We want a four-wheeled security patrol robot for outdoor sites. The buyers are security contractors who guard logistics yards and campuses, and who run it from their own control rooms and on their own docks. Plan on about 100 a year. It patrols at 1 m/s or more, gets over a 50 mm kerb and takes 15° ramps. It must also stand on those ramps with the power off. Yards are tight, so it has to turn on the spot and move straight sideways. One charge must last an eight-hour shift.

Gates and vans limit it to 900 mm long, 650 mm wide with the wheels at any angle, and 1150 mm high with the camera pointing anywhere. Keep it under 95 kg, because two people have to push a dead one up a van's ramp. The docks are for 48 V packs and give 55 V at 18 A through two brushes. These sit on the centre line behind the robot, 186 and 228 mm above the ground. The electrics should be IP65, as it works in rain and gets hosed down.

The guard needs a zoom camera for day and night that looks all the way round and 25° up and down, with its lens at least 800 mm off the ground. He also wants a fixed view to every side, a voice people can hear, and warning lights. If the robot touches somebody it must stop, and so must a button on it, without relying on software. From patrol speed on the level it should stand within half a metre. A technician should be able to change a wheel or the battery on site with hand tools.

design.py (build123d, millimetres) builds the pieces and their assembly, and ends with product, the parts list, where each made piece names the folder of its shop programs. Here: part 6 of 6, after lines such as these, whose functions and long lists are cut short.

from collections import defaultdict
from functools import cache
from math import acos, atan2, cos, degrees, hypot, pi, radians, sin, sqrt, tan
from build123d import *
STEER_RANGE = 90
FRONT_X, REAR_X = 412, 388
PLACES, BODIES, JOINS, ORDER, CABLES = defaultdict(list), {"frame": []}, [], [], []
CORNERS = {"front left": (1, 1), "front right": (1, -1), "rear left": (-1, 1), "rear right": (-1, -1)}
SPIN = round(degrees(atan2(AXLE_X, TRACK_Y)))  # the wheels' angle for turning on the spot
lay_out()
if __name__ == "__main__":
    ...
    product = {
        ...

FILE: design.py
        # Rails: 48 V 60 A from the battery through its socket, its fuse and the contactor, then through a 20 A fuse each and the bus block to the four drivers; the shunt regulator holds that bus under 56 V.
        # 48 V 10 A to the converter, which the key switch enables, and which gives 24 V 5 A (4 A: computer, lidar, video unit, brakes) and 12 V 8 A (5.8 A: network switch, chassis board, and through it
        # node boards, lamps, fans, head and camera). All the fuses that blow are in the fuse holder; those on the chassis board reset themselves.
        # Charging: 55 V 18 A from strips or socket, each through its own diode, and the 25 A fuse. Battery, converter and diode have their returns on the bus block.
        # A make contact of the parking relay inhibits the diodes, so the current is off before the brakes let the robot leave its dock; with the key off or the battery flat, they conduct.
        # Each wheel's motor, Hall sensors and ring encoder: channel 1 of its corner's driver, by the plug on the leg and the cable through the kingpin (15 A, 30 A peak).
        # Each steering motor and its encoder: channel 2, by the cable from the gearmotor, which the encoder's lead joins.
        # Each pair of drivers has nine cores from the chassis board: CAN and ground, the STO pair, the forward and the reverse permit, and the brakes' pair, which they only pass on to the wheel cables.
        # Stop loop, 12 V 0.45 A: a 1 A fuse, the front and the rear safety edge, one contact of the stop button; then side by side the contactor's coil, the stop relay's coil and the drivers' STO inputs;
        # then the button's other contact, and the chassis board's transistor. The board reads the mirror contacts of contactor and stop relay before it starts.
        # Brakes, 24 V 1.7 A: a 3 A fuse, the parking relay and the stop relay. A pressed edge or button, a broken wire or a pulled plug takes the torque off and the brakes' current away,
        # whatever the motors feed into the bus; they stop the robot from 1.3 m/s in about 0.3 m, and in 0.45 m down 10 degrees.
        # Backing off: a relay for each edge bridges that edge alone, and its linked contact takes away the drivers' permit toward it; the other edge and the button stay live.
        # Pushing a dead robot: with the stop relay fallen, the brakes hang on the release socket alone, for a hand-held 24 V pack with a hold-to-run button; a tow strap goes round the bumper's posts.
        # Front node: two light lines, two strips, two sonars, speaker, power button. Rear node: two strips, tail light, two sonars. Each has a 2.5 A fuse, passes the stop loop to its edge, and only listens to it.
        # Head node, 2.9 A on a 5 A fuse, 8.5 A plugs and cores of 0.75 mm2 up the mast: beacons and corner lamps, camera hub, pan stepper, home switch; through the slip ring 12 V for zoom block and
        # tilt stepper, that stepper's step, direction and home lines, and the emitters' switched return.
        # Head cameras and microphones: camera hub, whose Ethernet runs down the mast to the switch. Lidar: computer. Antennas: video unit, and from the left one a lead to the computer's remote receiver. Both fans: chassis board.
        "cables": CABLES,
        "order": ORDER,
        "show": [
            {"light": True, "seconds": 0.3},
            {"move": {"roll": 400, "pan": 60, "tilt": -20}, "seconds": 1.6},
            {"move": {**{f"{name} steer": -end * side * SPIN for name, (end, side) in CORNERS.items()}, "pan": -90, "tilt": 25}, "seconds": 1.4},
            {"move": {**{f"{name} steer": STEER_RANGE for name in CORNERS}, "pan": -200, "tilt": 0}, "seconds": 1.2},
            {"move": {**{f"{name} steer": 0 for name in CORNERS}, "pan": -360}, "seconds": 1.2},
            {"move": {"roll": 0}, "seconds": 1.2},
        ],
        # IP65 is asked of box, spines, battery, wheels, camera, what lies in the wheels' spray and the electrics in the shell; the shell itself and the head only shed the rain
        "spec": {"size": [FRONT_X + REAR_X, None, 985], "grams": 75000, "volts": 48, "watts": 180, "run_hours": 8, "ip": 65},
    }
